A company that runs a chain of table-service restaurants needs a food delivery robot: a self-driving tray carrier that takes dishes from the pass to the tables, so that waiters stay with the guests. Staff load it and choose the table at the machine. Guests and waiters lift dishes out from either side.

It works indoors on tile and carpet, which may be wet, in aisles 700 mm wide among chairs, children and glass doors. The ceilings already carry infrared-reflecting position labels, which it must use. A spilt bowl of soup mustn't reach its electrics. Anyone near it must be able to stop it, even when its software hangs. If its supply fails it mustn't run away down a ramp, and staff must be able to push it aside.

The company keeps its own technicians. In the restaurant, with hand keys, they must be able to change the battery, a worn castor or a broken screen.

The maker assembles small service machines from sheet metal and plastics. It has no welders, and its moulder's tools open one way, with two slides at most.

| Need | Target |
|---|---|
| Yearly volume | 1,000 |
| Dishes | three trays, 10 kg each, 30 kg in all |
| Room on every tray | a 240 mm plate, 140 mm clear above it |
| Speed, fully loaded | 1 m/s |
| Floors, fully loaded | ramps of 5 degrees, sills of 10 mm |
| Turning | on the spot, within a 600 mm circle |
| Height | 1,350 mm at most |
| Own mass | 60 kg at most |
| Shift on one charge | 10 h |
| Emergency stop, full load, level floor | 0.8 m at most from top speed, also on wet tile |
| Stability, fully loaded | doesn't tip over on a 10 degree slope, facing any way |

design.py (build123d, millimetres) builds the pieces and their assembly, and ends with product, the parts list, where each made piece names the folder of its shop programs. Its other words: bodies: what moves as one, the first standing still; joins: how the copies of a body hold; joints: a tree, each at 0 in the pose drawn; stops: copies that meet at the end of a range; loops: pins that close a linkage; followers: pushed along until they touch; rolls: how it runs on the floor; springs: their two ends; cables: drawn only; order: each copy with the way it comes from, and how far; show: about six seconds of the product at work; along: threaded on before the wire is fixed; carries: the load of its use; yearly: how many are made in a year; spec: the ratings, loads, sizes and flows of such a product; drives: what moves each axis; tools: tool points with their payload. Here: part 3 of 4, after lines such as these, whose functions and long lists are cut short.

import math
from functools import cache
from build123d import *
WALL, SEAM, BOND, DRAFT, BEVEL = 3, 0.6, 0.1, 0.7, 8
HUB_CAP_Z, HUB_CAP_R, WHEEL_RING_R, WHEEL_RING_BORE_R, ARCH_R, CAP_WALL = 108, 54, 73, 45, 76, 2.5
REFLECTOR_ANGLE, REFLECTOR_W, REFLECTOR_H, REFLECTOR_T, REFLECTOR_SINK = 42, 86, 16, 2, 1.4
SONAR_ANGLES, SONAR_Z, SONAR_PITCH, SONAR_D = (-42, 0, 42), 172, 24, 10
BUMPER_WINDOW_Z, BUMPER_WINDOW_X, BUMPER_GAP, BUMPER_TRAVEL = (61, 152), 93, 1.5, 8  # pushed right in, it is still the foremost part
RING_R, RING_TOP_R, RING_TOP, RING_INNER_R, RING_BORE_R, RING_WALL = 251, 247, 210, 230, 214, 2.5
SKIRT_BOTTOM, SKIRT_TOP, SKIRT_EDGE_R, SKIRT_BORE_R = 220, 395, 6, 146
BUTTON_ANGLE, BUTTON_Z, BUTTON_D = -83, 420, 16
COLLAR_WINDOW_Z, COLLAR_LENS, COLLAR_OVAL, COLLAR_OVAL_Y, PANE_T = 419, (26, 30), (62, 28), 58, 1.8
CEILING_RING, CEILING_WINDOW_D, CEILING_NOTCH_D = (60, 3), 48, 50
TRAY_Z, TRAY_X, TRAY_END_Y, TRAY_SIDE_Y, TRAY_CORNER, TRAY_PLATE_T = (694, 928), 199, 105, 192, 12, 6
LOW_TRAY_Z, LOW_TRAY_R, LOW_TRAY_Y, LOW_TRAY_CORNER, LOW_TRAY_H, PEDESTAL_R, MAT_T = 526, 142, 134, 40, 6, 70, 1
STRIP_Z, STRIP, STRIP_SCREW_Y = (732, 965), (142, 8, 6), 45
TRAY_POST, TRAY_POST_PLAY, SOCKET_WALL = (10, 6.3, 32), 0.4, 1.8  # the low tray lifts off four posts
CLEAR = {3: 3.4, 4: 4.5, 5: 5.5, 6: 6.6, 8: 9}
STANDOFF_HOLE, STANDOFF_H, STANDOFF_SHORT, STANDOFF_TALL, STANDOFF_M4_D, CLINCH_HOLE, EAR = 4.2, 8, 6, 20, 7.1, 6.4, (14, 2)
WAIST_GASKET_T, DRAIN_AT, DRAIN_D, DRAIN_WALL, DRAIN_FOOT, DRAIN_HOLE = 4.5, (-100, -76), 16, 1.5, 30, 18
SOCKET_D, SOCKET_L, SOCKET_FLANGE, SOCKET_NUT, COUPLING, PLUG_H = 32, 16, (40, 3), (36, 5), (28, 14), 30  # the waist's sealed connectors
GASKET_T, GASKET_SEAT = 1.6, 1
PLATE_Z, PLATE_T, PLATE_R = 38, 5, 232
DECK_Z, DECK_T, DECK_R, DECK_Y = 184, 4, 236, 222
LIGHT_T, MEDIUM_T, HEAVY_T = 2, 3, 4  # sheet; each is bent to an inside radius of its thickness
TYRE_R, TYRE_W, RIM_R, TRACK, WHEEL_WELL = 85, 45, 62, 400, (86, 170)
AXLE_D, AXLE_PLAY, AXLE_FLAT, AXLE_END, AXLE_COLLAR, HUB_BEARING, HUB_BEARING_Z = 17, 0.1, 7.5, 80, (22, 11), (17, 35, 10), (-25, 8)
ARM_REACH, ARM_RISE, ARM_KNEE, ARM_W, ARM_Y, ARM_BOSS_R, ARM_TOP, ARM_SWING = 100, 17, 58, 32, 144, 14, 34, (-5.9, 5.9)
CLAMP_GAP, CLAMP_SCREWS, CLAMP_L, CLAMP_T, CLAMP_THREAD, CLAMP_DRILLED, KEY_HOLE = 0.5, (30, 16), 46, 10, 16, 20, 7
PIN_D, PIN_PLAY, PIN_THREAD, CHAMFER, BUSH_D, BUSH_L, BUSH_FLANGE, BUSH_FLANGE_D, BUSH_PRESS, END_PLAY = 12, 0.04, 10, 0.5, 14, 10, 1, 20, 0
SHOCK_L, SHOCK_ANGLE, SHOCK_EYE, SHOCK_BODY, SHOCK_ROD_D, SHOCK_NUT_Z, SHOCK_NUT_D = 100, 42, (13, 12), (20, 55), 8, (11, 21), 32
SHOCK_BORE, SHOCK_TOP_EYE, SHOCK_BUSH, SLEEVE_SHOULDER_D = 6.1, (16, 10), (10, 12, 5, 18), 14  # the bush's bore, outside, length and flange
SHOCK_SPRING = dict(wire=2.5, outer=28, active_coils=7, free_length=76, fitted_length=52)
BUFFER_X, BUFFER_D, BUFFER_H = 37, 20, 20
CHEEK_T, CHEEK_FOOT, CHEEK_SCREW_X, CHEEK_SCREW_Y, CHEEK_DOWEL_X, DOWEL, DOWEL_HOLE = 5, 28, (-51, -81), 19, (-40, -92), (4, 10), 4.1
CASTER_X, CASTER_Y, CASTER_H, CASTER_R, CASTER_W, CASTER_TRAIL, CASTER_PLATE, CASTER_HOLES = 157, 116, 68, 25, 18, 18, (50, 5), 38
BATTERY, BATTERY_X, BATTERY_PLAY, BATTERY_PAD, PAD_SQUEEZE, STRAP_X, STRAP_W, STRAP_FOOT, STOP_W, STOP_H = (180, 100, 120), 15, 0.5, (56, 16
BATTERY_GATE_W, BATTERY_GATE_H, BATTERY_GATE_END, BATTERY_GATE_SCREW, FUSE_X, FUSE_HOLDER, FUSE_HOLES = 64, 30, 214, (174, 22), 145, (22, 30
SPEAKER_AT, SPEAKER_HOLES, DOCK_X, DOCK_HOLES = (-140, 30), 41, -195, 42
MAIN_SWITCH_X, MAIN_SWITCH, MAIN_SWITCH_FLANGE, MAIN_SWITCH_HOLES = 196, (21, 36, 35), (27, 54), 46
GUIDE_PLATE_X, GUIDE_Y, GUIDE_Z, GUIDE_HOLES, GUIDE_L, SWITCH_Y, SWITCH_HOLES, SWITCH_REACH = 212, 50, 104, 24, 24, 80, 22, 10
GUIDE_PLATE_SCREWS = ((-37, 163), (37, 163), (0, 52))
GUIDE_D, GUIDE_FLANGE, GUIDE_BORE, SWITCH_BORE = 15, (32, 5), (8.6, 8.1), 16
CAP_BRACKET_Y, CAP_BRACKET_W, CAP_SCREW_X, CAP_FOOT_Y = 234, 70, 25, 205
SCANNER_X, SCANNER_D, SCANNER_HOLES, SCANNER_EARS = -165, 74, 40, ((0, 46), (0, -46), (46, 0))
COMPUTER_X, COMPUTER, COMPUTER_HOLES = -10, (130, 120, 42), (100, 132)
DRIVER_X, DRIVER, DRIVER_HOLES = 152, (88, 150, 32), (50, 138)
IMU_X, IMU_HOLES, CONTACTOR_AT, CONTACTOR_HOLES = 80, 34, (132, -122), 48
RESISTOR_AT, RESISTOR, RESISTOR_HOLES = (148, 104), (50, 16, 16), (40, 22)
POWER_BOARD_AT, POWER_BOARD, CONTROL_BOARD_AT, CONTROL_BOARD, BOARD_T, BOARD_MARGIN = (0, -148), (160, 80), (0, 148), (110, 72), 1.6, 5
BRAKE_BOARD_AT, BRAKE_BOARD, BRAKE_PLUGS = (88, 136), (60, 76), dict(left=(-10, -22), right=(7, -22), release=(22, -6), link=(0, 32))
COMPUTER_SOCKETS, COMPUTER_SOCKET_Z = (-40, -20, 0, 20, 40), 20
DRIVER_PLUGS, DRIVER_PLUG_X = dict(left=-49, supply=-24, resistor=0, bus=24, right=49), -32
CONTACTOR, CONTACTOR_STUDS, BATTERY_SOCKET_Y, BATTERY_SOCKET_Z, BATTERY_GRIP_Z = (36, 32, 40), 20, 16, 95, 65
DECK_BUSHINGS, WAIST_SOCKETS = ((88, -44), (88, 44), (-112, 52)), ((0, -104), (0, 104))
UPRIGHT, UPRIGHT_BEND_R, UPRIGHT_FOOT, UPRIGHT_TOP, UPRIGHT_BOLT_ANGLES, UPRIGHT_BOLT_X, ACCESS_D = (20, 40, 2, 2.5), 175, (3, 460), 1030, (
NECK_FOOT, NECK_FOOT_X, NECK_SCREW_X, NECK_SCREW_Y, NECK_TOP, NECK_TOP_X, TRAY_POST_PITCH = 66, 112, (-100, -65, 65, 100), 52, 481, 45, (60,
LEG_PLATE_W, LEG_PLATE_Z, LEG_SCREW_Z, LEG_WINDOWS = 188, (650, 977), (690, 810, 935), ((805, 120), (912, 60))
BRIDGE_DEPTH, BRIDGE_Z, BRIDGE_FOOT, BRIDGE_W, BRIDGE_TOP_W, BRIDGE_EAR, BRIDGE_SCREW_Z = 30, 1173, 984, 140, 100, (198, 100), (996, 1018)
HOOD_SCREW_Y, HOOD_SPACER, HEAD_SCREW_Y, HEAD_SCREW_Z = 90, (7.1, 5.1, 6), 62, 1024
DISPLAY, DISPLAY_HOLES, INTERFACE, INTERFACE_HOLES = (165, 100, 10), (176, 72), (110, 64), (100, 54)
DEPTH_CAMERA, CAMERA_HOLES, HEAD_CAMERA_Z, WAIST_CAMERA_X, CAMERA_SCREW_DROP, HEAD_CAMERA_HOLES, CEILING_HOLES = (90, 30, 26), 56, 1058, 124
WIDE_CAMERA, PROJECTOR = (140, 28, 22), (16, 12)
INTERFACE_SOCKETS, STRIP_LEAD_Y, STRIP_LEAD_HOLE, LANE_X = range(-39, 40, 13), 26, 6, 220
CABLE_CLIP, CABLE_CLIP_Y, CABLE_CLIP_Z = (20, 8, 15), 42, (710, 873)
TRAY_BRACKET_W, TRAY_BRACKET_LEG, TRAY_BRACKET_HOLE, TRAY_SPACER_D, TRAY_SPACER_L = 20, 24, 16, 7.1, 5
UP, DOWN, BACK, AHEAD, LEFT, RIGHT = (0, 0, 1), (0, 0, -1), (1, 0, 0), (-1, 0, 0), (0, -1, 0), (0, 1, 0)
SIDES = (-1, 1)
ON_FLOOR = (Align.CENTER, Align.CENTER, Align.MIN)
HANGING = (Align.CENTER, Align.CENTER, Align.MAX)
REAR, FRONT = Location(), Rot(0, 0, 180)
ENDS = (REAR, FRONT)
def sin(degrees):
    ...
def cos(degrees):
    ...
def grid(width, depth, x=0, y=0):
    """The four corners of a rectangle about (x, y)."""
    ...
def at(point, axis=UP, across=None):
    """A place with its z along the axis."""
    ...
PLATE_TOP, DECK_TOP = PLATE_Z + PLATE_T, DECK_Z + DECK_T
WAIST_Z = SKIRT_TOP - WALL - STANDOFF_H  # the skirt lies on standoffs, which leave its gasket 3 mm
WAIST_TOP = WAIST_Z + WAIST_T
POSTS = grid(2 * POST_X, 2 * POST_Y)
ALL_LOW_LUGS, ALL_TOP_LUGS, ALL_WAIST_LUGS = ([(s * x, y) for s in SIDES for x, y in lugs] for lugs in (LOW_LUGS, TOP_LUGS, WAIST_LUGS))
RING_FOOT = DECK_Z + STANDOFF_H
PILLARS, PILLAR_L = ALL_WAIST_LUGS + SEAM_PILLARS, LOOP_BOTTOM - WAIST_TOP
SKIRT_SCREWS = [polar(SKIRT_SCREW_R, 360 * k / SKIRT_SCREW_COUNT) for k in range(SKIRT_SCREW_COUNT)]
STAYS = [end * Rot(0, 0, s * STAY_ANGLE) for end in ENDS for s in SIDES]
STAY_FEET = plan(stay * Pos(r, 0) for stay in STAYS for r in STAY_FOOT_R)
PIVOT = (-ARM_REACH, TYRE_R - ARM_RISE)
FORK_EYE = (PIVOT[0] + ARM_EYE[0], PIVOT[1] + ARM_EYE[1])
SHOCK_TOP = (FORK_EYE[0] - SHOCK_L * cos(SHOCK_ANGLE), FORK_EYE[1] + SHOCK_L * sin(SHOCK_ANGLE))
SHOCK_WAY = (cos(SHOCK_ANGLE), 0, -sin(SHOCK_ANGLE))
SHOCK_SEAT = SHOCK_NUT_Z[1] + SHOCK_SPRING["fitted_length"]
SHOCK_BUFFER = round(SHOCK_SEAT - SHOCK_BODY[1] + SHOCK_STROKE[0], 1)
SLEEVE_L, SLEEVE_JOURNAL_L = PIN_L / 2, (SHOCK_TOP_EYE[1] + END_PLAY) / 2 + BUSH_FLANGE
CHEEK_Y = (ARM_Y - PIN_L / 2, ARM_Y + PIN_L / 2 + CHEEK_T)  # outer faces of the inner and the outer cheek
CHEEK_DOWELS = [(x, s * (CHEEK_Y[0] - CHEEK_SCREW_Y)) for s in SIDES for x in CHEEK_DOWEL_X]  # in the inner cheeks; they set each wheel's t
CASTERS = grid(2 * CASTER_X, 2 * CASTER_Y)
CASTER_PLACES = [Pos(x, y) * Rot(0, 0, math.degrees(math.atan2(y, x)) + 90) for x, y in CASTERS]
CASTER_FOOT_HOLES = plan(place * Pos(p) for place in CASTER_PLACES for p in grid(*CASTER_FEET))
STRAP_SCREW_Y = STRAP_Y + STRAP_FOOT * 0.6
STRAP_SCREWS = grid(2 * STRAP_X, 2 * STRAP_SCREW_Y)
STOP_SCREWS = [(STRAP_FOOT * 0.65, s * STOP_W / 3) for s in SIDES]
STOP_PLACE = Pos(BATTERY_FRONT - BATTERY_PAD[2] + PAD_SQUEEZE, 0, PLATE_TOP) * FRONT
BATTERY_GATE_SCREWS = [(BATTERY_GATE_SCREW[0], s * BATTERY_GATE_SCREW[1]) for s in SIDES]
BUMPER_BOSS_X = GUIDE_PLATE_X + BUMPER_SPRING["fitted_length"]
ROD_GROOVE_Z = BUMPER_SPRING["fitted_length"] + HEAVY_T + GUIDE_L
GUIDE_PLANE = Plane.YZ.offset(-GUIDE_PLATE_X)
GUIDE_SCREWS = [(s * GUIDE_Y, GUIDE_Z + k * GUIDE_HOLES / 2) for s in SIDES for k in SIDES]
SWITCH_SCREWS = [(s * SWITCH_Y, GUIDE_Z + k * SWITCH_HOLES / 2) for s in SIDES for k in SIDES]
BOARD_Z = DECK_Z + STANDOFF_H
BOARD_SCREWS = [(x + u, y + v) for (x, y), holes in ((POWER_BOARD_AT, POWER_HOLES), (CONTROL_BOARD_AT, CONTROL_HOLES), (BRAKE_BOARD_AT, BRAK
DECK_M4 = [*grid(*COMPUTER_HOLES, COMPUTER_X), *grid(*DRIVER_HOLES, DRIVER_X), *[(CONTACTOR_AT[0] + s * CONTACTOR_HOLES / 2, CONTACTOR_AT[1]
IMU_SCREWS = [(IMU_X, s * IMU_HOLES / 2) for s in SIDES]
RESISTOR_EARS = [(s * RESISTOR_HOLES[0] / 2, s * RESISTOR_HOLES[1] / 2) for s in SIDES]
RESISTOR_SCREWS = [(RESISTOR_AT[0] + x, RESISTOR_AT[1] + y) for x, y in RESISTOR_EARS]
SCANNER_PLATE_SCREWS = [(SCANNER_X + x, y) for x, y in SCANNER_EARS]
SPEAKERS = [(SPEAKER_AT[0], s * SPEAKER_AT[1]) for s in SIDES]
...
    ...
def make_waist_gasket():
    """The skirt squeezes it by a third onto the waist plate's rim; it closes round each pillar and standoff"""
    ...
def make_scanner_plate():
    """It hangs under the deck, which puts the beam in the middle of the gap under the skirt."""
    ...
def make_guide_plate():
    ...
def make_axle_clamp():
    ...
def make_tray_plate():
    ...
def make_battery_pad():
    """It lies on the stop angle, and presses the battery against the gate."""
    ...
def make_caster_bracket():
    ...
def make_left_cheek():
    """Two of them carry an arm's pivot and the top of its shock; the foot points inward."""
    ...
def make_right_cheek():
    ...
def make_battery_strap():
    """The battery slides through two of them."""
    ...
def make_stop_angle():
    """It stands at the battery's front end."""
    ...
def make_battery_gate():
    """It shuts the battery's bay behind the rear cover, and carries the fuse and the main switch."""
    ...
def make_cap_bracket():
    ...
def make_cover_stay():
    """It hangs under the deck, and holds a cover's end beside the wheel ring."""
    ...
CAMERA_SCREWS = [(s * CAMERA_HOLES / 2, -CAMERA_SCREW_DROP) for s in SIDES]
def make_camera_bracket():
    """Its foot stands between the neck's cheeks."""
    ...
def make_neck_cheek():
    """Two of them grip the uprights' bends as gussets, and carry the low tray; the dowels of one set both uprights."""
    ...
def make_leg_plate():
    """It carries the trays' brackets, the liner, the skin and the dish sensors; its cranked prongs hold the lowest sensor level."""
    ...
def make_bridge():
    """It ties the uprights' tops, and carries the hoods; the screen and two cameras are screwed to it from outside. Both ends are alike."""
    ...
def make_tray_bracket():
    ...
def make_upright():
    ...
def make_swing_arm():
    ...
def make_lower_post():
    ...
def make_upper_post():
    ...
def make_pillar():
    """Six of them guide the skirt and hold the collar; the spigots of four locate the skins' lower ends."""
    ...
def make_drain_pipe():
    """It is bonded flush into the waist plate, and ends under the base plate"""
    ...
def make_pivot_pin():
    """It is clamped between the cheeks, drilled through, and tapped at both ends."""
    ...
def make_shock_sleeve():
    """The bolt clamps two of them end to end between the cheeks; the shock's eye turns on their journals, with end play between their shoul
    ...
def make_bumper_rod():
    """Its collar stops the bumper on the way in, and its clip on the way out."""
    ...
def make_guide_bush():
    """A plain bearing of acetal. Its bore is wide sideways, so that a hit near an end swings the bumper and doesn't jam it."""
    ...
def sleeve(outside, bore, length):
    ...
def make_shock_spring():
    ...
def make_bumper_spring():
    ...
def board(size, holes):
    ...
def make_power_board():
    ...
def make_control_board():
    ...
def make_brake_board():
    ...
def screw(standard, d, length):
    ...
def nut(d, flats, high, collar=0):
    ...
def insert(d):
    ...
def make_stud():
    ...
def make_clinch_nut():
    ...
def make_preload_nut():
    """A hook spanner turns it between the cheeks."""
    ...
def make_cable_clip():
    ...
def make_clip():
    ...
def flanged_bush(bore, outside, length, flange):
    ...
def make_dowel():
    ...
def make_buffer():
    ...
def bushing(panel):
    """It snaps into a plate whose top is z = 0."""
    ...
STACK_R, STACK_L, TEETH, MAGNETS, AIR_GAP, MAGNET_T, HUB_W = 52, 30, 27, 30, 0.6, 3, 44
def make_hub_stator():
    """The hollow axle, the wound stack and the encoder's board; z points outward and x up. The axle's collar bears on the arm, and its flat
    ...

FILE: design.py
def make_hub_rotor():
    """The rim with its magnets, and both end covers with their bearing seats."""
    half, ring, seat = HUB_W / 2, STACK_R + AIR_GAP + MAGNET_T, HUB_BEARING[1] / 2
    inner, outer = HUB_BEARING_Z[0], HUB_BEARING_Z[1]
    with BuildPart() as rotor:
        add(lathed(
            (10, inner - 2), (seat + 4, inner - 2), (seat + 6, -half), (RIM_R, -half), (RIM_R, half), (0, half), (0, half - 3), (seat, half - 3), (seat, outer), (seat + 4, outer),
            (seat + 4, half - 3), (ring, half - 3), (ring, 3 - half), (seat + 4, 3 - half), (seat + 4, inner + HUB_BEARING[2]), (seat, inner + HUB_BEARING[2]), (seat, inner - 0.5), (10, inner - 0.5),
        ))
        with PolarLocations(ring - MAGNET_T / 2 + 0.25, MAGNETS):
            Box(MAGNET_T + 0.5, 9, STACK_L)
        with BuildSketch(Plane.XY.offset(-half)):
            with PolarLocations(RIM_R - 4, 8):
                Circle(3)
        extrude(amount=-2)
    return rotor.part


def make_hub_bearing():
    """A sealed ball bearing 6003 of the motor."""
    bore, outside, width = HUB_BEARING
    r, rim = bore / 2, outside / 2 - 0.03
    return lathed((r, 0), (r + 3, 0), (r + 3, 0.6), (rim - 2.5, 0.6), (rim - 2.5, 0), (rim, 0), (rim, width), (rim - 2.5, width), (rim - 2.5, width - 0.6), (r + 3, width - 0.6), (r + 3, width), (r, width))


def make_tyre():
    with BuildPart() as tyre:
        add(sleeve(2 * TYRE_R, 2 * RIM_R, TYRE_W).moved(Pos(0, 0, -TYRE_W / 2)))
        fillet([e for e in tyre.edges().filter_by(GeomType.CIRCLE) if e.radius > RIM_R + 1], 7)
        with PolarLocations(RIM_R + 9, 24):
            Cylinder(4.5, TYRE_W, mode=Mode.SUBTRACT)
        for z in (-8, 8):
            add(sleeve(2 * TYRE_R + 2, 2 * TYRE_R - 4, 2).moved(Pos(0, 0, z - 1)), mode=Mode.SUBTRACT)
    return tyre.part


CROWN_Z = CASTER_H - 14


def make_caster_plate():
    with BuildPart() as plate:
        with BuildSketch(Plane.XY.offset(CASTER_H)):
            RectangleRounded(CASTER_PLATE[0], CASTER_PLATE[0], 4)
            pierce(grid(CASTER_HOLES, CASTER_HOLES), 5)
        extrude(amount=-CASTER_PLATE[1])
        add(lathed((0, CROWN_Z - 2), (8, CROWN_Z - 2), (8, CROWN_Z - 0.1), (5, CROWN_Z - 0.1), (5, CROWN_Z + 5), (19, CROWN_Z + 5), (19, CASTER_H - 1), (0, CASTER_H - 1)))
    return plate.part


def make_caster_fork():
    with BuildPart() as fork:
        with BuildSketch(Plane.XZ) as leg:
            Polygon((-14, CROWN_Z + 2), (CASTER_TRAIL - 9, CASTER_R - 7), (CASTER_TRAIL + 7, CASTER_R - 7), (CASTER_TRAIL + 5, CASTER_R + 10), (14, CROWN_Z + 2), align=None)
            fillet(leg.vertices().group_by(Axis.Y)[0], 5)
        extrude(amount=CASTER_W / 2 + 3, both=True)
        add(block(FAR, (-CASTER_W / 2 - 0.5, CASTER_W / 2 + 0.5), FAR), mode=Mode.SUBTRACT)
        add(sleeve(40, 10.1, 4.95).moved(Pos(0, 0, CROWN_Z)))
        with Locations((CASTER_TRAIL, 0, CASTER_R)):
            Cylinder(3, CASTER_W + 9, rotation=(90, 0, 0))
    return fork.part


def make_caster_wheel():
    half = CASTER_W / 2
    side = [(3.05, half), (7, half), (8, half - 3), (17, half - 3), (18, half), (CASTER_R - 3, half), (CASTER_R, half - 3)]
    return lathed(*[(r, -z) for r, z in side], *reversed(side))


def shock_eye(z, outside, width, bore):
    """The preload nut passes over it."""
    return sleeve(outside, bore, width).moved(at((-width / 2, 0, z), BACK))


def make_shock_body():
    d, end = SHOCK_BODY
    bore, start, neck = SHOCK_ROD_D / 2 + 0.05, SHOCK_NUT_Z[0] - 1, SHOCK_BUSH[1] / 2 + 0.5
    with BuildPart() as body:
        add(lathed((0, neck), (4, neck), (4, start), (d / 2, start), (d / 2, end), (bore, end), (bore, start + 6), (0, start + 6)))
        add(shock_eye(0, *SHOCK_TOP_EYE, SHOCK_BUSH[1]))
    return body.part


def make_shock_rod():
    r, seat = SHOCK_ROD_D / 2, SHOCK_SPRING["outer"] / 2 + 0.5
    with BuildPart() as rod:
        add(lathed((0, 32), (r, 32), (r, SHOCK_SEAT), (seat, SHOCK_SEAT), (seat, SHOCK_SEAT + 3), (r, SHOCK_SEAT + 3), (r, SHOCK_L - 5), (0, SHOCK_L - 5)))
        add(shock_eye(SHOCK_L, *SHOCK_EYE, SHOCK_BORE))
    return rod.part


def make_battery():
    with BuildPart() as pack:
        Box(*BATTERY, align=ON_FLOOR)
        fillet(pack.edges(), 4)
        with Locations(*[(BATTERY[0] / 2, s * BATTERY_SOCKET_Y, BATTERY_SOCKET_Z) for s in SIDES]):
            Box(20, 24, 14)  # sockets for output and charge
        with BuildSketch(Plane((BATTERY[0] / 2, 0, BATTERY_GRIP_Z))):  # grip
            RectangleRounded(48, 84, 10)
            RectangleRounded(38, 74, 5, mode=Mode.SUBTRACT)
        extrude(amount=3, both=True)
    return pack.part


def boxed(size, ears, ear_d):
    """A unit's case on two flanges with screw holes."""
    with BuildPart() as unit:
        Box(*size, align=ON_FLOOR)
        fillet(unit.edges().filter_by(Axis.Z), 2)
        with BuildSketch():
            RectangleRounded(max(size[0] - 6, 2 * max(x for x, _ in ears) + 2.4 * ear_d), max(size[1] - 6, 2 * max(y for _, y in ears) + 2.4 * ear_d), 3)
            pierce(ears, ear_d)
        extrude(amount=3)
    return unit.part


def make_computer():
    length, width, high = COMPUTER
    with BuildPart() as unit:
        add(boxed(COMPUTER, grid(*COMPUTER_HOLES), CLEAR[4]))
        with Locations((0, 0, high)):
            with GridLocations(0, 8, 1, 11):
                Box(length, 5, 8, align=HANGING, mode=Mode.SUBTRACT)
            with Locations(*[(12 - length / 2, s * (width / 2 - 8)) for s in SIDES]):
                Cylinder(4, 80, align=ON_FLOOR)  # antennas
        with Locations(*[(s * length / 2, y, COMPUTER_SOCKET_Z) for s in SIDES for y in COMPUTER_SOCKETS]):
            Box(6, 16, 14)  # sockets, the Ethernet's of the size of an RJ45 jack
    return unit.part


def make_servo_driver():
    length, width, high = DRIVER
    with BuildPart() as unit:
        add(boxed((length, width - 26, high), grid(*DRIVER_HOLES), CLEAR[4]))
        with Locations((18, 0, high)):
            with GridLocations(7, 0, 7, 1):
                Box(4, width, 10, align=HANGING, mode=Mode.SUBTRACT)
        with Locations(*[(DRIVER_PLUG_X, y, high) for y in DRIVER_PLUGS.values()]):
            Box(12, 22, 8, align=ON_FLOOR)  # sockets; the motors' plugs have twin terminals
    return unit.part


def make_brake_resistor():
    return boxed(RESISTOR, RESISTOR_EARS, CLEAR[3])


def make_fuse_holder():
    return boxed(FUSE_HOLDER, [(0, s * FUSE_HOLES / 2) for s in SIDES], CLEAR[3])


def make_inertial_unit():
    return boxed((28, 24, 16), [(0, s * IMU_HOLES / 2) for s in SIDES], CLEAR[3])


def make_contactor():
    with BuildPart() as unit:
        add(boxed(CONTACTOR, [(s * CONTACTOR_HOLES / 2, 0) for s in SIDES], CLEAR[4]))
        with Locations(*[(s * CONTACTOR_STUDS / 2, 0, CONTACTOR[2]) for s in SIDES]):
            Cylinder(4, 6, align=ON_FLOOR)
    return unit.part


def blind(points, d=3, depth=7):
    """Tapped holes in a unit's back, in the part that is being built."""
    with Locations(*points):
        Cylinder(d / 2, depth, align=ON_FLOOR, mode=Mode.SUBTRACT)


def ears(points):
    """Lugs at a unit's back, for screws that go in from its front."""
    with BuildPart() as part:
        with BuildSketch():
            with Locations(*points):
                Circle(EAR[0] / 2)
            pierce(points, CLEAR[3])
        extrude(amount=EAR[1])
    return part.part


def make_scanner():
    with BuildPart() as unit:
        add(lathed((0, 0), (SCANNER_D / 2, 0), (SCANNER_D / 2, 18), (33, 19), (33, 20), (35, 21), (34, 38), (31, 41), (0, 41)))
        blind(grid(SCANNER_HOLES, SCANNER_HOLES))
    return unit.part


def make_depth_camera():
    with BuildPart() as unit:
        with BuildSketch():
            RectangleRounded(*DEPTH_CAMERA[:2], 6)
        extrude(amount=DEPTH_CAMERA[2])
        add(ears(HEAD_CAMERA_EARS))
        with Locations(*[(x, 2, DEPTH_CAMERA[2]) for x in (-33, 0, 33)]):
            Cylinder(5, 1, align=HANGING, mode=Mode.SUBTRACT)
    return unit.part


def make_wide_camera():
    """Its two lenses stand behind the middles of the collar's ovals, and its projector behind the middle window."""
    with BuildPart() as unit:
        with BuildSketch():
            RectangleRounded(*WIDE_CAMERA[:2], 8)
        extrude(amount=WIDE_CAMERA[2])
        Cylinder(PROJECTOR[0] / 2, WIDE_CAMERA[2] + PROJECTOR[1], align=ON_FLOOR)
        blind(CAMERA_SCREWS)
        with Locations(*[(s * COLLAR_OVAL_Y, 0, WIDE_CAMERA[2]) for s in SIDES]):
            Cylinder(5, 1, align=HANGING, mode=Mode.SUBTRACT)
    return unit.part


def crown_height(inset, radius):
    """Of the loop's top over the ceiling camera's foot."""
    return radius_at([(z, -r) for r, z in loop_profile(inset)], -radius) - CEILING_CAMERA_Z


CEILING_SHOULDER, CEILING_RING_Z = crown_height(WALL, CEILING_RING[0] / 2), crown_height(0, CEILING_NOTCH_D / 2)
CEILING_TOP = CEILING_RING_Z + CEILING_RING[1]


def make_ceiling_camera():
    """Both hoods lie on its shoulder."""
    r, rim = CEILING_WINDOW_D / 2, CEILING_RING[0] / 2
    with BuildPart() as unit:
        add(lathed((0, 0), (rim, 0), (rim, CEILING_SHOULDER), (r, CEILING_SHOULDER), (r, CEILING_TOP), (r - 3, CEILING_TOP), (r - 5, CEILING_TOP - 2), (0, CEILING_TOP - 2)))
        add(ears(grid(CEILING_HOLES, CEILING_HOLES)))
    return unit.part


def make_camera_ring():
    """It screws onto the ceiling camera, and clamps both hoods level at the crown."""
    with BuildPart() as ring:
        add(sleeve(CEILING_RING[0], CEILING_WINDOW_D, CEILING_RING[1]))
        chamfer(ring.edges().group_by(Axis.Z)[-1].sort_by(SortBy.LENGTH)[-1], 2 * CHAMFER)
    return ring.part


def make_touchscreen():
    with BuildPart() as unit:
        with BuildSketch():
            RectangleRounded(*DISPLAY[:2], 2)
        extrude(amount=DISPLAY[2])
        add(ears(grid(*DISPLAY_HOLES)))
    return unit.part


def make_interface_computer():
    with BuildPart() as unit:
        add(board(INTERFACE, grid(*INTERFACE_HOLES)))
        with Locations((0, 0, BOARD_T)):
            Box(30, 30, 5, align=ON_FLOOR)
            with Locations(*[(x, 5 - INTERFACE[1] / 2) for x in INTERFACE_SOCKETS]):
                Box(11, 10, 7, align=ON_FLOOR)  # locking headers: supply, Ethernet, three dish sensors, two speakers
    return unit.part


def make_dish_sensor():
    with BuildPart() as unit:
        with BuildSketch():
            RectangleRounded(*STRIP[:2], 1.5)
        extrude(amount=STRIP[2])
        blind([(s * STRIP_SCREW_Y, 0) for s in SIDES], depth=5)
    return unit.part


def make_sonar():
    with BuildPart() as unit:
        with Locations((0, 0, -4.6)):
            Box(44, 14, 10, align=HANGING)
            with GridLocations(SONAR_PITCH, 0, 2, 1):
                Cylinder(SONAR_D / 2 - 0.05, 4, align=ON_FLOOR)
    return unit.part


def make_speaker():
    with BuildPart() as unit:
        with BuildSketch():
            RectangleRounded(50, 50, 4)
            Circle(20, mode=Mode.SUBTRACT)
            pierce(grid(SPEAKER_HOLES, SPEAKER_HOLES), CLEAR[3])
        extrude(amount=3)
        add(lathed((20, 3), (23, 3), (16, 15), (16, 26), (0, 26), (0, 9), (8, 12)))
    return unit.part


def make_main_switch():
    """It hangs under the battery gate, in a window of the base plate, with z pointing down."""
    with BuildPart() as unit:
        with BuildSketch():
            RectangleRounded(*MAIN_SWITCH_FLANGE, 3)
            pierce([(0, s * MAIN_SWITCH_HOLES / 2) for s in SIDES], CLEAR[3])
        extrude(amount=3)
        Box(*MAIN_SWITCH, align=HANGING)
        with BuildSketch(Plane.YZ):
            Polygon((-14, 2), (14, 2), (14, 9), (0, 5), (-14, 4), align=None)
        extrude(amount=8, both=True)
    return unit.part


def make_dock_contacts():
    """Two plated pads in an insulator under the base plate, with z pointing down."""
    with BuildPart() as unit:
        add(boxed((24, DOCK_HOLES - 8, 8), [(0, s * DOCK_HOLES / 2) for s in SIDES], CLEAR[3]))
        with Locations((0, -9, 8), (0, 9, 8)):
            Box(18, 12, 2, align=ON_FLOOR)
        Cylinder(5, 14, align=HANGING)
    return unit.part


def make_bumper_switch():
    with BuildPart() as unit:
        add(boxed((14, 14, 20), [(0, s * SWITCH_HOLES / 2) for s in SIDES], CLEAR[3]))
        Cylinder(2.55, SWITCH_BORE, align=ON_FLOOR, mode=Mode.SUBTRACT)
    return unit.part


def make_switch_plunger():
    tip, end = -SWITCH_REACH - HEAVY_T, SWITCH_BORE - BUMPER_TRAVEL - 1
    return lathed((0, tip), (2.5, tip), (2.5, end), (0, end))


BUTTON_THREAD_L, BUTTON_L = 13, 20


def panel_button(*face):
    r = BUTTON_D / 2
    return lathed((0, -BUTTON_L), (r - 1, -BUTTON_L), (r - 1, -BUTTON_THREAD_L), (r, -BUTTON_THREAD_L), (r, 0), *face)


def make_push_button():
    return panel_button((12, 0), (12, 1.5), (10.5, 3), (8.5, 3), (8.5, 2), (8, 2), (8, 3.5), (0, 4))


def make_stop_button():
    return panel_button((12, 0), (12, 4), (7, 5), (7, 10), (15, 10), (15, 16), (11, 19), (0, 20))


def make_waist_socket():
    """Its flange has an O-ring, and its contacts are potted."""
    (flange, t), (d, top) = SOCKET_FLANGE, COUPLING
    return lathed((0, -SOCKET_L), (SOCKET_D / 2, -SOCKET_L), (SOCKET_D / 2, 0), (flange / 2, 0), (flange / 2, t), (d / 2, t), (d / 2, top), (0, top))


def make_loop_plug():
    (d, top), low = COUPLING, SOCKET_FLANGE[1] + 1
    with BuildPart() as plug:
        add(lathed((d / 2, low), (d / 2 + 3, low), (d / 2 + 3, top + 4), (d / 2, top + 6), (d / 2 - 1, PLUG_H), (0, PLUG_H), (0, top), (d / 2, top)))
        with PolarLocations(d / 2 + 3.5, 12):
            Cylinder(1.5, PLUG_H, align=ON_FLOOR, mode=Mode.SUBTRACT)  # grip of the coupling ring
    return plug.part


LED_Z, LED_T = (196, 206), 2


def make_led_strip():
    low, high = (RING_INNER_R + BOND + RING_SLANT * (z - RING_FOOT) / (RING_TOP - RING_WALL - RING_FOOT) for z in LED_Z)
    return lathed((low, LED_Z[0]), (low + LED_T, LED_Z[0]), (high + LED_T, LED_Z[1]), (high, LED_Z[1]))


# ================================================================ where the copies lie
def on(plane, points, z=0, flip=False):
    """Places on a plane, z above it, pointing along its normal or against it."""
    return [plane.location * Pos(*p, z) * Rot(180 * flip, 0, 0) for p in points]


def level(points, z, flip=False):
    return on(Plane.XY, points, z, flip)


def across(side, point, y, outward=True):
    """A place in a drive module at (x, z), y from the middle, pointing to the wheel or away from it."""
    return at((point[0], side * y, point[1]), (0, side if outward else -side, 0), UP)


def at_both_ends(places):
    return [end * place for end in ENDS for place in places]


def shock_place(side, along=0):
    return at((SHOCK_TOP[0], side * ARM_Y, SHOCK_TOP[1]), SHOCK_WAY, RIGHT) * Pos(0, 0, along)


MOTORS = [across(s, (0, TYRE_R), TRACK / 2) for s in SIDES]
REFLECTORS = at_both_ends([Rot(0, 0, s * REFLECTOR_ANGLE) for s in SIDES])
RODS = on(GUIDE_PLANE, [(s * GUIDE_Y, GUIDE_Z) for s in SIDES], GUIDE_PLATE_X - BUMPER_BOSS_X)
SWITCHES = on(GUIDE_PLANE, [(s * SWITCH_Y, GUIDE_Z) for s in SIDES], HEAVY_T)
LEG_FACE = Plane.YZ.offset(LEG_X)
TRAY_BRACKETS = at_both_ends([Pos(TRAY_BRACKET_X, y, z + TRAY_BRACKET_HOLE) for y, z in TRAY_BOLTS])
CAMERA_BRACKET = Pos(-WAIST_CAMERA_X, 0, WAIST_TOP)
WAIST_CAMERA = Plane((-WAIST_CAMERA_X, 0, COLLAR_WINDOW_Z), LEFT, AHEAD)
HEAD_CAMERA = Plane((MEDIUM_T - UPRIGHT_X - STANDOFF_TALL, 0, HEAD_CAMERA_Z), LEFT, AHEAD)
FRONT_SLOPE = Plane(FRONT * BRIDGE_SLOPE.location)
CAP_FACE = Plane.XZ.offset(CAP_BRACKET_Y - MEDIUM_T)
STOP_BUTTON = FRONT * STOP_BUTTON_SEAT
NUT_SINK = WALL + 0.45  # the buttons' nuts bear on the covers' hollow sides

# Screws that end in a plain tapped hole of the chassis or the loop's frame go in with thread lock; those through a moulding go in dry.
# All that pass the waist plate are sealed.
FIXINGS = {  # use: piece, places
    "caster brackets": ("Button screw M5x8", level(CASTER_FOOT_HOLES, PLATE_TOP + MEDIUM_T)),
    "casters": ("Button screw M5x8", [place * Pos(*p, CASTER_H + MEDIUM_T) for place in CASTER_PLACES for p in grid(CASTER_HOLES, CASTER_HOLES)]),
    "battery stop": ("Button screw M4x6", [STOP_PLACE * Pos(*p, LIGHT_T) for p in STOP_SCREWS]),
    "battery gate": ("Button screw M5x8", level(BATTERY_GATE_SCREWS, PLATE_TOP + MEDIUM_T)),
    "battery straps": ("Button screw M5x10", level(STRAP_SCREWS, PLATE_Z, True)),
    **{("strap nuts", k): ("Clinch nut M5", level([(s * STRAP_X, side * STRAP_SCREW_Y) for side in SIDES], PLATE_TOP + LIGHT_T)) for k, s in enumerate(SIDES, 1)},
    "neck": ("Button screw M5x10", level([(x, s * NECK_SCREW_Y) for x in NECK_SCREW_X for s in SIDES], WAIST_TOP + HEAVY_T)),
    "cheeks": ("Button screw M5x10", level([(x, s * (y - CHEEK_SCREW_Y)) for x in CHEEK_SCREW_X for y in CHEEK_Y for s in SIDES], PLATE_Z, True)),
    "dowels": ("Dowel pin", level(CHEEK_DOWELS, PLATE_Z)),
    "cover pegs": ("Dowel pin", level(ALL_LOW_LUGS, PLATE_TOP, True)),
    "neck dowels": ("Dowel pin", on(Plane.XZ, both_ways(UPRIGHT_DOWELS), -NECK_Y - HEAVY_T)),
    "leg plates": ("Button screw M4x6", at_both_ends(on(LEG_FACE, [(0, z) for z in LEG_SCREW_Z], HEAVY_T + UPRIGHT[2]))),
    "bridge": ("Button screw M5x8", at_both_ends(on(LEG_FACE, [(0, z) for z in BRIDGE_SCREW_Z], HEAVY_T + UPRIGHT[2]))),
    "bridge nuts": ("Clinch nut M5", at_both_ends(on(LEG_FACE, [(0, z) for z in BRIDGE_SCREW_Z], HEAVY_T - MEDIUM_T, True))),
    "posts": ("Button screw M8x20", level(POSTS, PLATE_Z, True)),
    "waist plate": ("Button screw M8x20", level(POSTS, WAIST_TOP)),
    "studs": ("Stud M8x40", level(POSTS, DECK_Z + DECK_T / 2 + 20)),
    **{("clamp", s): ("Cap screw M6x25", level(grid(*CLAMP_SCREWS, 0, s * ARM_Y), TYRE_R - AXLE_FLAT - CLAMP_T, True)) for s in SIDES},
    **{("pivot", s): ("Cap screw M6x12", [across(s, PIVOT, CHEEK_Y[1]), across(s, PIVOT, CHEEK_Y[0] - CHEEK_T, False)]) for s in SIDES},
    **{("fork bolt", s): ("Cap screw M6x45", [across(s, FORK_EYE, ARM_Y + ARM_W / 2)]) for s in SIDES},
    **{("fork nut", s): ("Lock nut M6", [across(s, FORK_EYE, ARM_Y - ARM_W / 2, False)]) for s in SIDES},
    **{("shock bolt", s): ("Cap screw M6x55", [across(s, SHOCK_TOP, CHEEK_Y[1])]) for s in SIDES},
    **{("shock nut", s): ("Lock nut M6", [across(s, SHOCK_TOP, CHEEK_Y[0] - CHEEK_T, False)]) for s in SIDES},
    **{("shock bushes", s): ("Shock bush", [across(s, SHOCK_TOP, ARM_Y + k * SHOCK_TOP_EYE[1] / 2, k > 0) for k in SIDES]) for s in SIDES},
    **{("sleeves", s): ("Shock sleeve", [across(s, SHOCK_TOP, ARM_Y + k * SLEEVE_L, k < 0) for k in SIDES]) for s in SIDES},
    **{("bushes", s): ("Pivot bush", [across(s, PIVOT, ARM_Y + k * ARM_W / 2, k > 0) for k in SIDES]) for s in SIDES},
    "upright bolts": ("Cap screw M6x55", on(Plane.XZ, both_ways(UPRIGHT_BOLTS), NECK_Y + HEAVY_T)),
    "upright nuts": ("Lock nut M6", on(Plane.XZ, both_ways(UPRIGHT_BOLTS), -NECK_Y - HEAVY_T, True)),
    "stays": ("Button screw M4x8", level(STAY_FEET, DECK_TOP)),
    "cover ends": ("Button screw M4x8", STAY_SCREWS),
    "deck units": ("Button screw M4x8", level(DECK_M4, DECK_TOP + 3)),
    "scanner plate": ("Button screw M4x8", level(SCANNER_PLATE_SCREWS, DECK_TOP)),
    "cap brackets": ("Button screw M4x8", level(grid(2 * CAP_SCREW_X, 2 * CAP_FOOT_Y), DECK_TOP + MEDIUM_T)),
    "camera bracket": ("Button screw M4x8", level(CAMERA_BRACKET_SCREWS, WAIST_TOP + LIGHT_T)),
    "skirt": ("Button screw M4x8", level(SKIRT_SCREWS, SKIRT_TOP)),

    "skirt standoffs": ("Standoff M4x8", level(SKIRT_SCREWS, WAIST_Z)),
    "liner lugs": ("Button screw M4x8", level(LINER_LUGS, LINER_LUG_Z + WALL + BOND / 2)),
    **{("lug standoff", k): ("Standoff M4x8", level([point], NECK_TOP - HEAVY_T)) for k, point in enumerate(reversed(LINER_LUGS), 1)},
    "tray posts": ("Tray post", level(TRAY_POSTS, NECK_TOP)),
    "post screws": ("Cap screw M6x45", level(TRAY_POSTS, NECK_TOP + TRAY_POST[2])),
    **{("tray", z): ("Button screw M4x8", level(TRAY_SCREWS, z - TRAY_H - MEDIUM_T, True)) for z in TRAY_Z},
    "light ring": ("Button screw M4x8", level(ALL_TOP_LUGS, RING_FOOT + RING_WALL)),
    "ring standoffs": ("Standoff M4x8", level(ALL_TOP_LUGS, DECK_Z)),
    "tray brackets": ("Button screw M4x12", at_both_ends(on(LEG_FACE, TRAY_BOLTS, -TRAY_SPACER_L - MEDIUM_T, True))),
    "tray spacers": ("Tray spacer", at_both_ends(on(LEG_FACE, TRAY_BOLTS, flip=True))),
    "pillars": ("Button screw M4x12", level(PILLARS, WAIST_Z, True)),
    "cable clips": ("Cable clip", at_both_ends(on(LEG_FACE, [(s * CABLE_CLIP_Y, z) for z in CABLE_CLIP_Z for s in SIDES], HEAVY_T))),
    "speakers": ("Button screw M3x8", level(SPEAKER_SCREWS, PLATE_TOP + 3)),
    "dock": ("Button screw M3x8", level(DOCK_SCREWS, PLATE_Z - 3, True)),
    "main switch": ("Button screw M3x8", level(MAIN_SWITCH_SCREWS, PLATE_TOP - 3, True)),
    "fuse holder": ("Button screw M3x8", level(FUSE_SCREWS, PLATE_TOP + MEDIUM_T + 3)),
    "boards": ("Button screw M3x8", level(BOARD_SCREWS, BOARD_Z + BOARD_T)),
    "inertial unit": ("Button screw M3x8", level(IMU_SCREWS, DECK_TOP + 3)),
    "brake resistor": ("Button screw M3x8", level(RESISTOR_SCREWS, DECK_TOP + 3)),
    "scanner": ("Button screw M3x8", level(grid(SCANNER_HOLES, SCANNER_HOLES, SCANNER_X), DECK_Z - HEAVY_T, True)),
    "guides": ("Button screw M3x8", on(GUIDE_PLANE, GUIDE_SCREWS, HEAVY_T + GUIDE_FLANGE[1]) + on(GUIDE_PLANE, SWITCH_SCREWS, HEAVY_T + 3)),
    "waist camera": ("Button screw M3x8", on(WAIST_CAMERA, CAMERA_SCREWS, -LIGHT_T, True)),
    "ceiling camera": ("Button screw M3x8", level(grid(CEILING_HOLES, CEILING_HOLES), CEILING_CAMERA_Z + EAR[1])),
    "interface": ("Button screw M3x8", on(BRIDGE_SLOPE, grid(*INTERFACE_HOLES), STANDOFF_H + BOARD_T)),
    "dish sensors": ("Button screw M3x8", [place for plane in STRIP_PLANES for place in on(plane, [(s * STRIP_SCREW_Y, 0) for s in SIDES], HEAVY_T)]),
    "touchscreen": ("Button screw M3x8", on(BRIDGE_SLOPE, grid(*DISPLAY_HOLES), STANDOFF_TALL + EAR[1])),
    "head camera": ("Button screw M3x8", on(HEAD_CAMERA, HEAD_CAMERA_EARS, EAR[1])),
    "tall standoffs": ("Standoff M3x20", on(BRIDGE_SLOPE, grid(*DISPLAY_HOLES)) + on(HEAD_CAMERA, HEAD_CAMERA_EARS, -STANDOFF_TALL)),
    "deck standoffs": ("Standoff M3x8", level(BOARD_SCREWS, DECK_Z)),
    "bridge standoffs": ("Standoff M3x8", on(BRIDGE_SLOPE, grid(*INTERFACE_HOLES))),
    "ceiling standoffs": ("Standoff M3x6", level(grid(CEILING_HOLES, CEILING_HOLES), BRIDGE_Z)),
    "hood spacers": ("Hood spacer", at_both_ends(on(BRIDGE_SLOPE, HOOD_SCREWS, MEDIUM_T, True))),
    "liner": ("Button screw M3x8", [place * Pos(0, 0, BOND / 2) for place in LINER_SCREWS]),
    "skins": ("Countersunk screw M4x12", at_both_ends(on(LEG_FACE, SKIN_BOSSES, flip=True))),
    "rear inserts": ("Insert M4", on(LEG_FACE, SKIN_BOSSES, HEAVY_T, True)),
    "front inserts": ("Insert M4", [FRONT * place for place in on(LEG_FACE, SKIN_BOSSES, HEAVY_T, True)]),
    "bumper inserts": ("Insert M5", RODS),
    "hoods": ("Button screw M4x16", [place * Pos(0, 0, BOND / 2) for place in HOOD_SCREW_SEATS]),
    **{("hood inserts", name): ("Insert M4", on(slope, HOOD_SCREWS, MEDIUM_T, True)) for name, slope in (("Rear", BRIDGE_SLOPE), ("Front", FRONT_SLOPE))},
    "sensor head": ("Button screw M4x8", [FRONT * place for place in on(LEG_FACE, HEAD_SCREWS, HEAVY_T - MEDIUM_T, True)]),
    "head inserts": ("Insert M4", [FRONT * place for place in on(LEG_FACE, HEAD_SCREWS, HEAVY_T, True)]),
    "guide plate": ("Tapping screw", on(GUIDE_PLANE, GUIDE_PLATE_SCREWS, HEAVY_T)),
    **{("hub cap", k): ("Tapping screw", [end * place for place in on(CAP_FACE, [(s * CAP_SCREW_X, HUB_CAP_Z) for s in SIDES], flip=True)]) for k, end in enumerate(ENDS, 1)},
    "deck bushings": ("Deck bushing", level(DECK_BUSHINGS, DECK_TOP)),
    "waist sockets": ("Waist socket", level(WAIST_SOCKETS, WAIST_TOP)),
    "socket nuts": ("Socket nut", level(WAIST_SOCKETS, WAIST_Z, True)),
    "loop plugs": ("Loop plug", level(WAIST_SOCKETS, WAIST_TOP)),
    **{use: ("Button nut", [place * Pos(0, 0, -NUT_SINK) * Rot(180, 0, 0)]) for use, place in (("power button", POWER_BUTTON), ("release button", RELEASE_BUTTON), ("stop button", STOP_BUTTON))},
}


def each(shape, places):
    return [place * shape for place in places]


def fixings(name):
    return [place for piece, places in FIXINGS.values() if piece == name for place in places]


def copies(use):
    """The names of the fixings of one use."""
    name, before = FIXINGS[use][0], 0
    for other, (piece, places) in FIXINGS.items():
        if other == use:
            return [f"{name}-{before + k + 1}" for k in range(len(places))]
        before += len(places) * (piece == name)


if __name__ == "__main__":
    assembly = Compound(children=[
        Pos(0, 0, PLATE_Z) * make_base_plate(),  # Base plate-1
        *each(make_caster_bracket(), CASTER_PLACES),  # Caster bracket
        *each(make_caster_plate(), CASTER_PLACES),  # Caster plate
        *each(make_caster_fork(), level(CASTERS, 0)),  # Caster fork
        *each(make_caster_wheel(), [at((x + CASTER_TRAIL, y, CASTER_R), LEFT) for x, y in CASTERS]),  # Caster wheel
        *each(make_left_cheek(), [Pos(0, -y) for y in CHEEK_Y]),  # Left cheek
        *each(make_right_cheek(), [Pos(0, y) for y in CHEEK_Y]),  # Right cheek
        *each(make_pivot_pin(), [across(s, PIVOT, CHEEK_Y[0]) for s in SIDES]),  # Pivot pin
        *each(make_swing_arm(), [Pos(PIVOT[0], s * ARM_Y, PIVOT[1]) for s in SIDES]),  # Swing arm
        *each(make_axle_clamp(), [Pos(0, s * ARM_Y, TYRE_R - AXLE_FLAT - CLAMP_T) for s in SIDES]),  # Axle clamp
        *each(make_hub_stator(), MOTORS),  # Hub motor stator
        *each(make_hub_bearing(), [motor * Pos(0, 0, z) for motor in MOTORS for z in HUB_BEARING_Z]),  # Hub motor bearing
        *each(make_hub_rotor(), MOTORS),  # Hub motor rotor
        *each(make_tyre(), MOTORS),  # Tyre
        *each(make_shock_body(), [shock_place(s) for s in SIDES]),  # Shock body
        *each(make_shock_rod(), [shock_place(s) for s in SIDES]),  # Shock rod
        *each(sleeve(16, SHOCK_ROD_D, SHOCK_BUFFER), [shock_place(s, SHOCK_SEAT - SHOCK_BUFFER) for s in SIDES]),  # Bump stop
        *each(make_shock_spring(), [shock_place(s, SHOCK_NUT_Z[1]) for s in SIDES]),  # Shock spring
        *each(make_preload_nut(), [shock_place(s, SHOCK_NUT_Z[0]) for s in SIDES]),  # Preload nut
        *each(make_buffer(), level([(BUFFER_X, s * ARM_Y) for s in SIDES], PLATE_TOP)),  # Droop buffer
        STOP_PLACE * at((0, 0, STOP_H - BATTERY_PAD[1] / 2 - 2), AHEAD, RIGHT) * make_battery_pad(),  # Battery pad-1
        Pos(BATTERY_X, 0, PLATE_TOP) * make_battery(),  # Battery-1
        *each(make_battery_strap(), [Pos(s * STRAP_X, 0) for s in SIDES]),  # Battery strap
        STOP_PLACE * make_stop_angle(),  # Stop angle-1
        REAR * make_battery_gate(),  # Battery gate-1
        Pos(FUSE_X, 0, PLATE_TOP + MEDIUM_T) * make_fuse_holder(),  # Fuse holder-1
        *each(make_speaker(), level(SPEAKERS, PLATE_TOP)),  # Speaker
        at((MAIN_SWITCH_X, 0, PLATE_TOP), DOWN, BACK) * make_main_switch(),  # Main switch-1
        at((DOCK_X, 0, PLATE_Z), DOWN, BACK) * make_dock_contacts(),  # Dock contacts-1
        *each(make_lower_post(), level(POSTS, PLATE_TOP)),  # Lower post
        Pos(0, 0, DECK_Z) * make_deck(),  # Deck-1
        *each(make_cover_stay(), STAYS),  # Cover stay
        Pos(SCANNER_X, 0, DECK_Z - HEAVY_T) * make_scanner_plate(),  # Scanner plate-1
        Pos(SCANNER_X, 0, DECK_Z) * make_scanner(),  # Laser scanner-1
        Pos(COMPUTER_X, 0, DECK_TOP) * make_computer(),  # Navigation computer-1
        Pos(DRIVER_X, 0, DECK_TOP) * make_servo_driver(),  # Servo driver-1
        Pos(*RESISTOR_AT, DECK_TOP) * make_brake_resistor(),  # Brake resistor-1
        Pos(IMU_X, 0, DECK_TOP) * make_inertial_unit(),  # Inertial unit-1
        Pos(*CONTACTOR_AT, DECK_TOP) * make_contactor(),  # Drive contactor-1
        Pos(*POWER_BOARD_AT, BOARD_Z) * make_power_board(),  # Power board-1
        Pos(*CONTROL_BOARD_AT, BOARD_Z) * make_control_board(),  # Control board-1
        Pos(*BRAKE_BOARD_AT, BOARD_Z) * make_brake_board(),  # Brake board-1
        *each(make_upper_post(), level(POSTS, DECK_TOP)),  # Upper post
        Pos(0, 0, WAIST_Z) * make_waist_plate(),  # Waist plate-1
        Pos(0, 0, WAIST_TOP) * make_waist_gasket(),  # Waist gasket-1
        Pos(*DRAIN_AT, DRAIN_FOOT) * make_drain_pipe(),  # Drain pipe-1
        *each(make_pillar(), level(PILLARS, WAIST_TOP)),  # Pillar
        *each(make_cap_bracket(), ENDS),  # Cap bracket
        *each(make_hub_cap(), ENDS),  # Hub cap
        *each(make_wheel_ring(), ENDS),  # Wheel ring
        REAR * make_rear_cover(),  # Rear cover-1
        FRONT * make_front_cover(),  # Front cover-1
        *each(make_reflector(), REFLECTORS),  # Reflector
        *each(make_sonar(), [FRONT * place for place in SONAR_PLACES]),  # Ultrasonic sensor
        FRONT * make_bumper(),  # Bumper-1
        *each(make_bumper_rod(), RODS),  # Bumper rod
        *each(make_bumper_spring(), RODS),  # Bumper spring
        *each(make_clip(), [rod * Pos(0, 0, ROD_GROOVE_Z) * Rot(0, 0, -90) for rod in RODS]),  # Rod clip
        GUIDE_PLANE.location * make_guide_plate(),  # Guide plate-1
        *each(make_guide_bush(), on(GUIDE_PLANE, [(s * GUIDE_Y, GUIDE_Z) for s in SIDES], HEAVY_T)),  # Guide bush
        *each(make_bumper_switch(), SWITCHES),  # Bumper switch
        *each(make_switch_plunger(), SWITCHES),  # Switch plunger
        REAR * make_light_ring(),  # Light ring-1
        REAR * make_led_strip(),  # LED strip-1
        REAR * make_skirt(),  # Skirt-1
        CAMERA_BRACKET * make_camera_bracket(),  # Camera bracket-1
        WAIST_CAMERA.location * make_wide_camera(),  # Wide camera-1
        HEAD_CAMERA.location * make_depth_camera(),  # Depth camera-1
        REAR * make_rear_collar(),  # Rear collar-1
        FRONT * make_front_collar(),  # Front collar-1
        FRONT * make_collar_window(),  # Collar window-1
        POWER_BUTTON * make_push_button(),  # Power button-1
        RELEASE_BUTTON * make_push_button(),  # Brake release button-1
        STOP_BUTTON * make_stop_button(),  # Emergency stop button-1
        *each(make_neck_cheek(), ENDS),  # Neck cheek
        *each(make_upright(), ENDS),  # Upright
        *each(make_leg_plate(), ENDS),  # Leg plate
        REAR * make_bridge(),  # Bridge-1
        *each(make_dish_sensor(), [plane.location * Rot(180, 0, 0) for plane in STRIP_PLANES]),  # Dish sensor
        Pos(0, 0, CEILING_CAMERA_Z) * make_ceiling_camera(),  # Ceiling camera-1
        Pos(0, 0, CEILING_CAMERA_Z + CEILING_RING_Z) * make_camera_ring(),  # Camera ring-1
        BRIDGE_SLOPE.offset(STANDOFF_H).location * make_interface_computer(),  # Interface computer-1
        BRIDGE_SLOPE.offset(STANDOFF_TALL).location * make_touchscreen(),  # Touchscreen-1
        REAR * make_rear_skin(),  # Rear skin-1
        FRONT * make_front_skin(),  # Front skin-1
        SCREEN.location * make_rear_hood(),  # Rear hood-1
        FRONT * SCREEN.location * make_front_hood(),  # Front hood-1
        SCREEN.offset(BOND - WALL).location * make_bezel(),  # Bezel-1
        SCREEN.offset(BOND - WALL + GASKET_SEAT - GASKET_T).location * make_screen_gasket(),  # Screen gasket-1
        FRONT * make_sensor_head(),  # Sensor head-1
        FRONT * HEAD_FACE.offset(BOND).location * make_head_window(),  # Head window-1
        REAR * make_left_liner(),  # Left liner-1
        REAR * make_right_liner(),  # Right liner-1
        *each(make_tray_bracket(), TRAY_BRACKETS),  # Tray bracket
        *each(make_tray_plate(), [Pos(0, 0, z - TRAY_H) for z in TRAY_Z]),  # Tray plate
        *each(make_tray(), [Pos(0, 0, z - TRAY_H) for z in TRAY_Z]),  # Tray
        Pos(0, 0, NECK_TOP) * make_low_tray(),  # Low tray-1
        Pos(0, 0, LOW_TRAY_Z - MAT_T) * make_tray_mat(),  # Tray mat-1
        *each(screw("ISO7380", 3, 8), fixings("Button screw M3x8")),  # Button screw M3x8
        *each(screw("ISO7380", 4, 6), fixings("Button screw M4x6")),  # Button screw M4x6
        *each(screw("ISO7380", 4, 8), fixings("Button screw M4x8")),  # Button screw M4x8
        *each(screw("ISO7380", 4, 12), fixings("Button screw M4x12")),  # Button screw M4x12
        *each(screw("ISO7380", 4, 16), fixings("Button screw M4x16")),  # Button screw M4x16
        *each(screw("ISO7380", 5, 8), fixings("Button screw M5x8")),  # Button screw M5x8
        *each(screw("ISO7380", 5, 10), fixings("Button screw M5x10")),  # Button screw M5x10
        *each(screw("ISO7380", 8, 20), fixings("Button screw M8x20")),  # Button screw M8x20
        *each(screw("ISO4762", 6, 12), fixings("Cap screw M6x12")),  # Cap screw M6x12
        *each(screw("ISO4762", 6, 25), fixings("Cap screw M6x25")),  # Cap screw M6x25
        *each(screw("ISO4762", 6, 45), fixings("Cap screw M6x45")),  # Cap screw M6x45
        *each(screw("ISO4762", 6, 55), fixings("Cap screw M6x55")),  # Cap screw M6x55
        *each(screw("ISO10642", 4, 12), fixings("Countersunk screw M4x12")),  # Countersunk screw M4x12
        *each(screw("TAPPING", 4.2, 13), fixings("Tapping screw")),  # Tapping screw
        *each(make_stud(), fixings("Stud M8x40")),  # Stud M8x40
        *each(make_dowel(), fixings("Dowel pin")),  # Dowel pin
        *each(nut(6, 10, 5.2, 1.8), fixings("Lock nut M6")),  # Lock nut M6
        *each(nut(BUTTON_D, 24, 8), fixings("Button nut")),  # Button nut
        *each(make_clinch_nut(), fixings("Clinch nut M5")),  # Clinch nut M5
        *each(insert(4), fixings("Insert M4")),  # Insert M4
        *each(insert(5), fixings("Insert M5")),  # Insert M5
        *each(sleeve(STANDOFF_HOLE, 3, STANDOFF_H), fixings("Standoff M3x8")),  # Standoff M3x8
        *each(sleeve(STANDOFF_HOLE, 3, STANDOFF_SHORT), fixings("Standoff M3x6")),  # Standoff M3x6
        *each(sleeve(STANDOFF_HOLE, 3, STANDOFF_TALL), fixings("Standoff M3x20")),  # Standoff M3x20
        *each(sleeve(STANDOFF_M4_D, 4, STANDOFF_H), fixings("Standoff M4x8")),  # Standoff M4x8
        *each(make_cable_clip(), fixings("Cable clip")),  # Cable clip
        *each(sleeve(*HOOD_SPACER), fixings("Hood spacer")),  # Hood spacer
        *each(sleeve(*TRAY_POST), fixings("Tray post")),  # Tray post
        *each(sleeve(TRAY_SPACER_D, 4.3, MEDIUM_T + TRAY_SPACER_L), fixings("Tray spacer")),  # Tray spacer
        *each(make_shock_sleeve(), fixings("Shock sleeve")),  # Shock sleeve
        *each(flanged_bush(*SHOCK_BUSH), fixings("Shock bush")),  # Shock bush
        *each(flanged_bush(PIN_D, BUSH_D, BUSH_L, BUSH_FLANGE_D), fixings("Pivot bush")),  # Pivot bush
        *each(bushing(DECK_T), fixings("Deck bushing")),  # Deck bushing
        *each(make_waist_socket(), fixings("Waist socket")),  # Waist socket
        *each(nut(SOCKET_D, *SOCKET_NUT), fixings("Socket nut")),  # Socket nut
        *each(make_loop_plug(), fixings("Loop plug")),  # Loop plug
    ])


# ================================================================ the product
def made(name, material, finish, **more):
    return {name: {"folder": name.lower().replace(" ", "_"), "material": material, "finish": finish, **more}}


def unit(name, finish, grams, threads=(), **more):
    return {"bought": name, "finish": finish, "grams": grams, **({"threads": list(threads)} if threads else {}), **more}


def thread(d, pitch, start, end, point=(0, 0), male=False):
    return {"male": male, "d": d, "pitch": pitch, "from": [*point, start], "to": [*point, end]}


def m3(points, depth=7):
    return [thread(3, 0.5, 0, depth, p) for p in points]


def numbered(name, *numbers):
    return [f"{name}-{n}" for n in numbers]


def put(names, way=UP, travel=60):
    return {"put": [names] if isinstance(names, str) else names, "from": list(way), "travel": travel}


def fit(use, travel=30):
    """The fixings of one use go in along their axes."""
    ways = {}
    for name, place in zip(copies(use), FIXINGS[use][1]):
        ways.setdefault(tuple(round(v, 6) + 0 for v in Plane(place).z_dir), []).append(name)
    return [put(names, way, travel) for way, names in ways.items()]


def fit_from_behind(use, travel=30):
    return [{**step, "from": [-v for v in step["from"]]} for step in fit(use, travel)]


def built(name, steps, way=UP, travel=60):
    """A group that is built on the bench, and then goes in."""
    return [{"group": name, "steps": steps}, put(f"@{name}", way, travel)]


def first(*names):
    return {"put": list(names)}


def world(place, point=(0, 0, 0)):
    return list((place * Pos(*point)).position)


STEEL, ALUMINIUM = "mild steel S235", "aluminium 5052-H32"
WHITE, SILVER, BASE_WHITE, LAVENDER, BLACK = "#f0efec plastic", "#dcdcdc paint", "#cfe4f0 plastic", "#97a5d8 plastic", "black plastic"
HUB_MOTOR = "brushless hub servo motor 170 mm, 48 V 250 W, 7 N m, with 4096-count encoder and solid tyre"
CASTER = "swivel caster 50 mm, polyurethane, 40 kg"
SHOCK = "oil shock absorber 100 mm between eyes, with bump stop"
BUMPER_SWITCH = "plunger microswitch, normally closed, 30 V 2 A"
CONNECTOR = "keyed circular connector, IP67, with shielded pairs and 10 A contacts"
SIDE_NAMES = {-1: "left", 1: "right"}
MODULES = [(s, SIDE_NAMES[s], k) for k, s in enumerate(SIDES, 1)]
CASTER_NUMBERS = range(1, len(CASTERS) + 1)
LOADED_KG, WHEEL_RATED, WHEEL_PEAK, WHEEL_RPM = 30, 7, 18, 135  # the driver holds the motors to 1.2 m/s


def drive_module(s, side, k):
    out, cheek, shock_back = (0, s, 0), f"{side.capitalize()} cheek", [-v for v in SHOCK_WAY]
    shock = [first(f"Shock body-{k}", f"Shock rod-{k}", f"Bump stop-{k}"), put(f"Shock spring-{k}", shock_back, 90), put(f"Preload nut-{k}", shock_back, 40), *fit(("shock bushes", s))]
    motor = [f"Hub motor stator-{k}", *numbered("Hub motor bearing", 2 * k - 1, 2 * k), f"Hub motor rotor-{k}", f"Tyre-{k}"]
    return built(f"{side} drive", [
        first(f"Swing arm-{k}"), *fit(("bushes", s)), put(f"Pivot pin-{k}", out),
        *built(f"{side} shock", shock, (sin(SHOCK_ANGLE), 0, cos(SHOCK_ANGLE)), 80), *fit(("fork bolt", s), 50), *fit(("fork nut", s)), *fit_from_behind(("sleeves", s)),
        put(f"{cheek}-1", (0, -s, 0)), put(f"{cheek}-2", out), *fit(("pivot", s)), *fit(("shock bolt", s), 65), *fit(("shock nut", s)),
        put(motor, DOWN, 80), put(f"Axle clamp-{k}", DOWN), *fit(("clamp", s)),
    ], UP, 120)


def reflectors(first_number):
    return [put(f"Reflector-{n}", Plane(REFLECTORS[n - 1]).x_dir, 20) for n in (first_number, first_number + 1)]


DECK_STEPS = [
    first("Deck-1"), *fit_from_behind("deck standoffs"), *fit_from_behind("ring standoffs"), *fit("deck bushings"),
    *built("scanner", [first("Scanner plate-1"), put("Laser scanner-1"), *fit("scanner")], DOWN), *fit("scanner plate"),
    put(numbered("Cover stay", 1, 2, 3, 4), DOWN), *fit("stays"), put("Brake resistor-1"), *fit("brake resistor"),
    put(["Navigation computer-1", "Servo driver-1", "Drive contactor-1", "Inertial unit-1"]), *fit("deck units"), *fit("inertial unit"),
    put(["Power board-1", "Control board-1", "Brake board-1"]), *fit("boards"),
]

FRONT_COVER_STEPS = [
    first("Front cover-1"), *reflectors(3),
    *[put(f"Ultrasonic sensor-{n}", -Plane(FRONT * place).z_dir, 30) for n, place in enumerate(SONAR_PLACES, 1)],
    *built("bumper guide", [first("Guide plate-1"), put(numbered("Guide bush", 1, 2), BACK), *[put([f"Bumper switch-{n}", f"Switch plunger-{n}"], BACK) for n in (1, 2)], *fit("guides")], BACK, 250),
    *fit("guide plate"),
    *built("bumper", [first("Bumper-1"), *fit("bumper inserts"), put(numbered("Bumper rod", 1, 2), BACK), put(numbered("Bumper spring", 1, 2), BACK, 80)], AHEAD, 200),
    put(numbered("Rod clip", 1, 2), UP, 120),
]
BRIDGE_STEPS = [
    first("Bridge-1"), *fit("bridge nuts"), *fit_from_behind("bridge standoffs"), *fit_from_behind("ceiling standoffs"), *fit_from_behind("tall standoffs"), *fit_from_behind("hood spacers"),
    put("Ceiling camera-1"), *fit("ceiling camera"), put("Interface computer-1", SCREEN.z_dir), *fit("interface"),
    put("Touchscreen-1", SCREEN.z_dir), *fit("touchscreen"), put("Depth camera-1", AHEAD), *fit("head camera"),
]
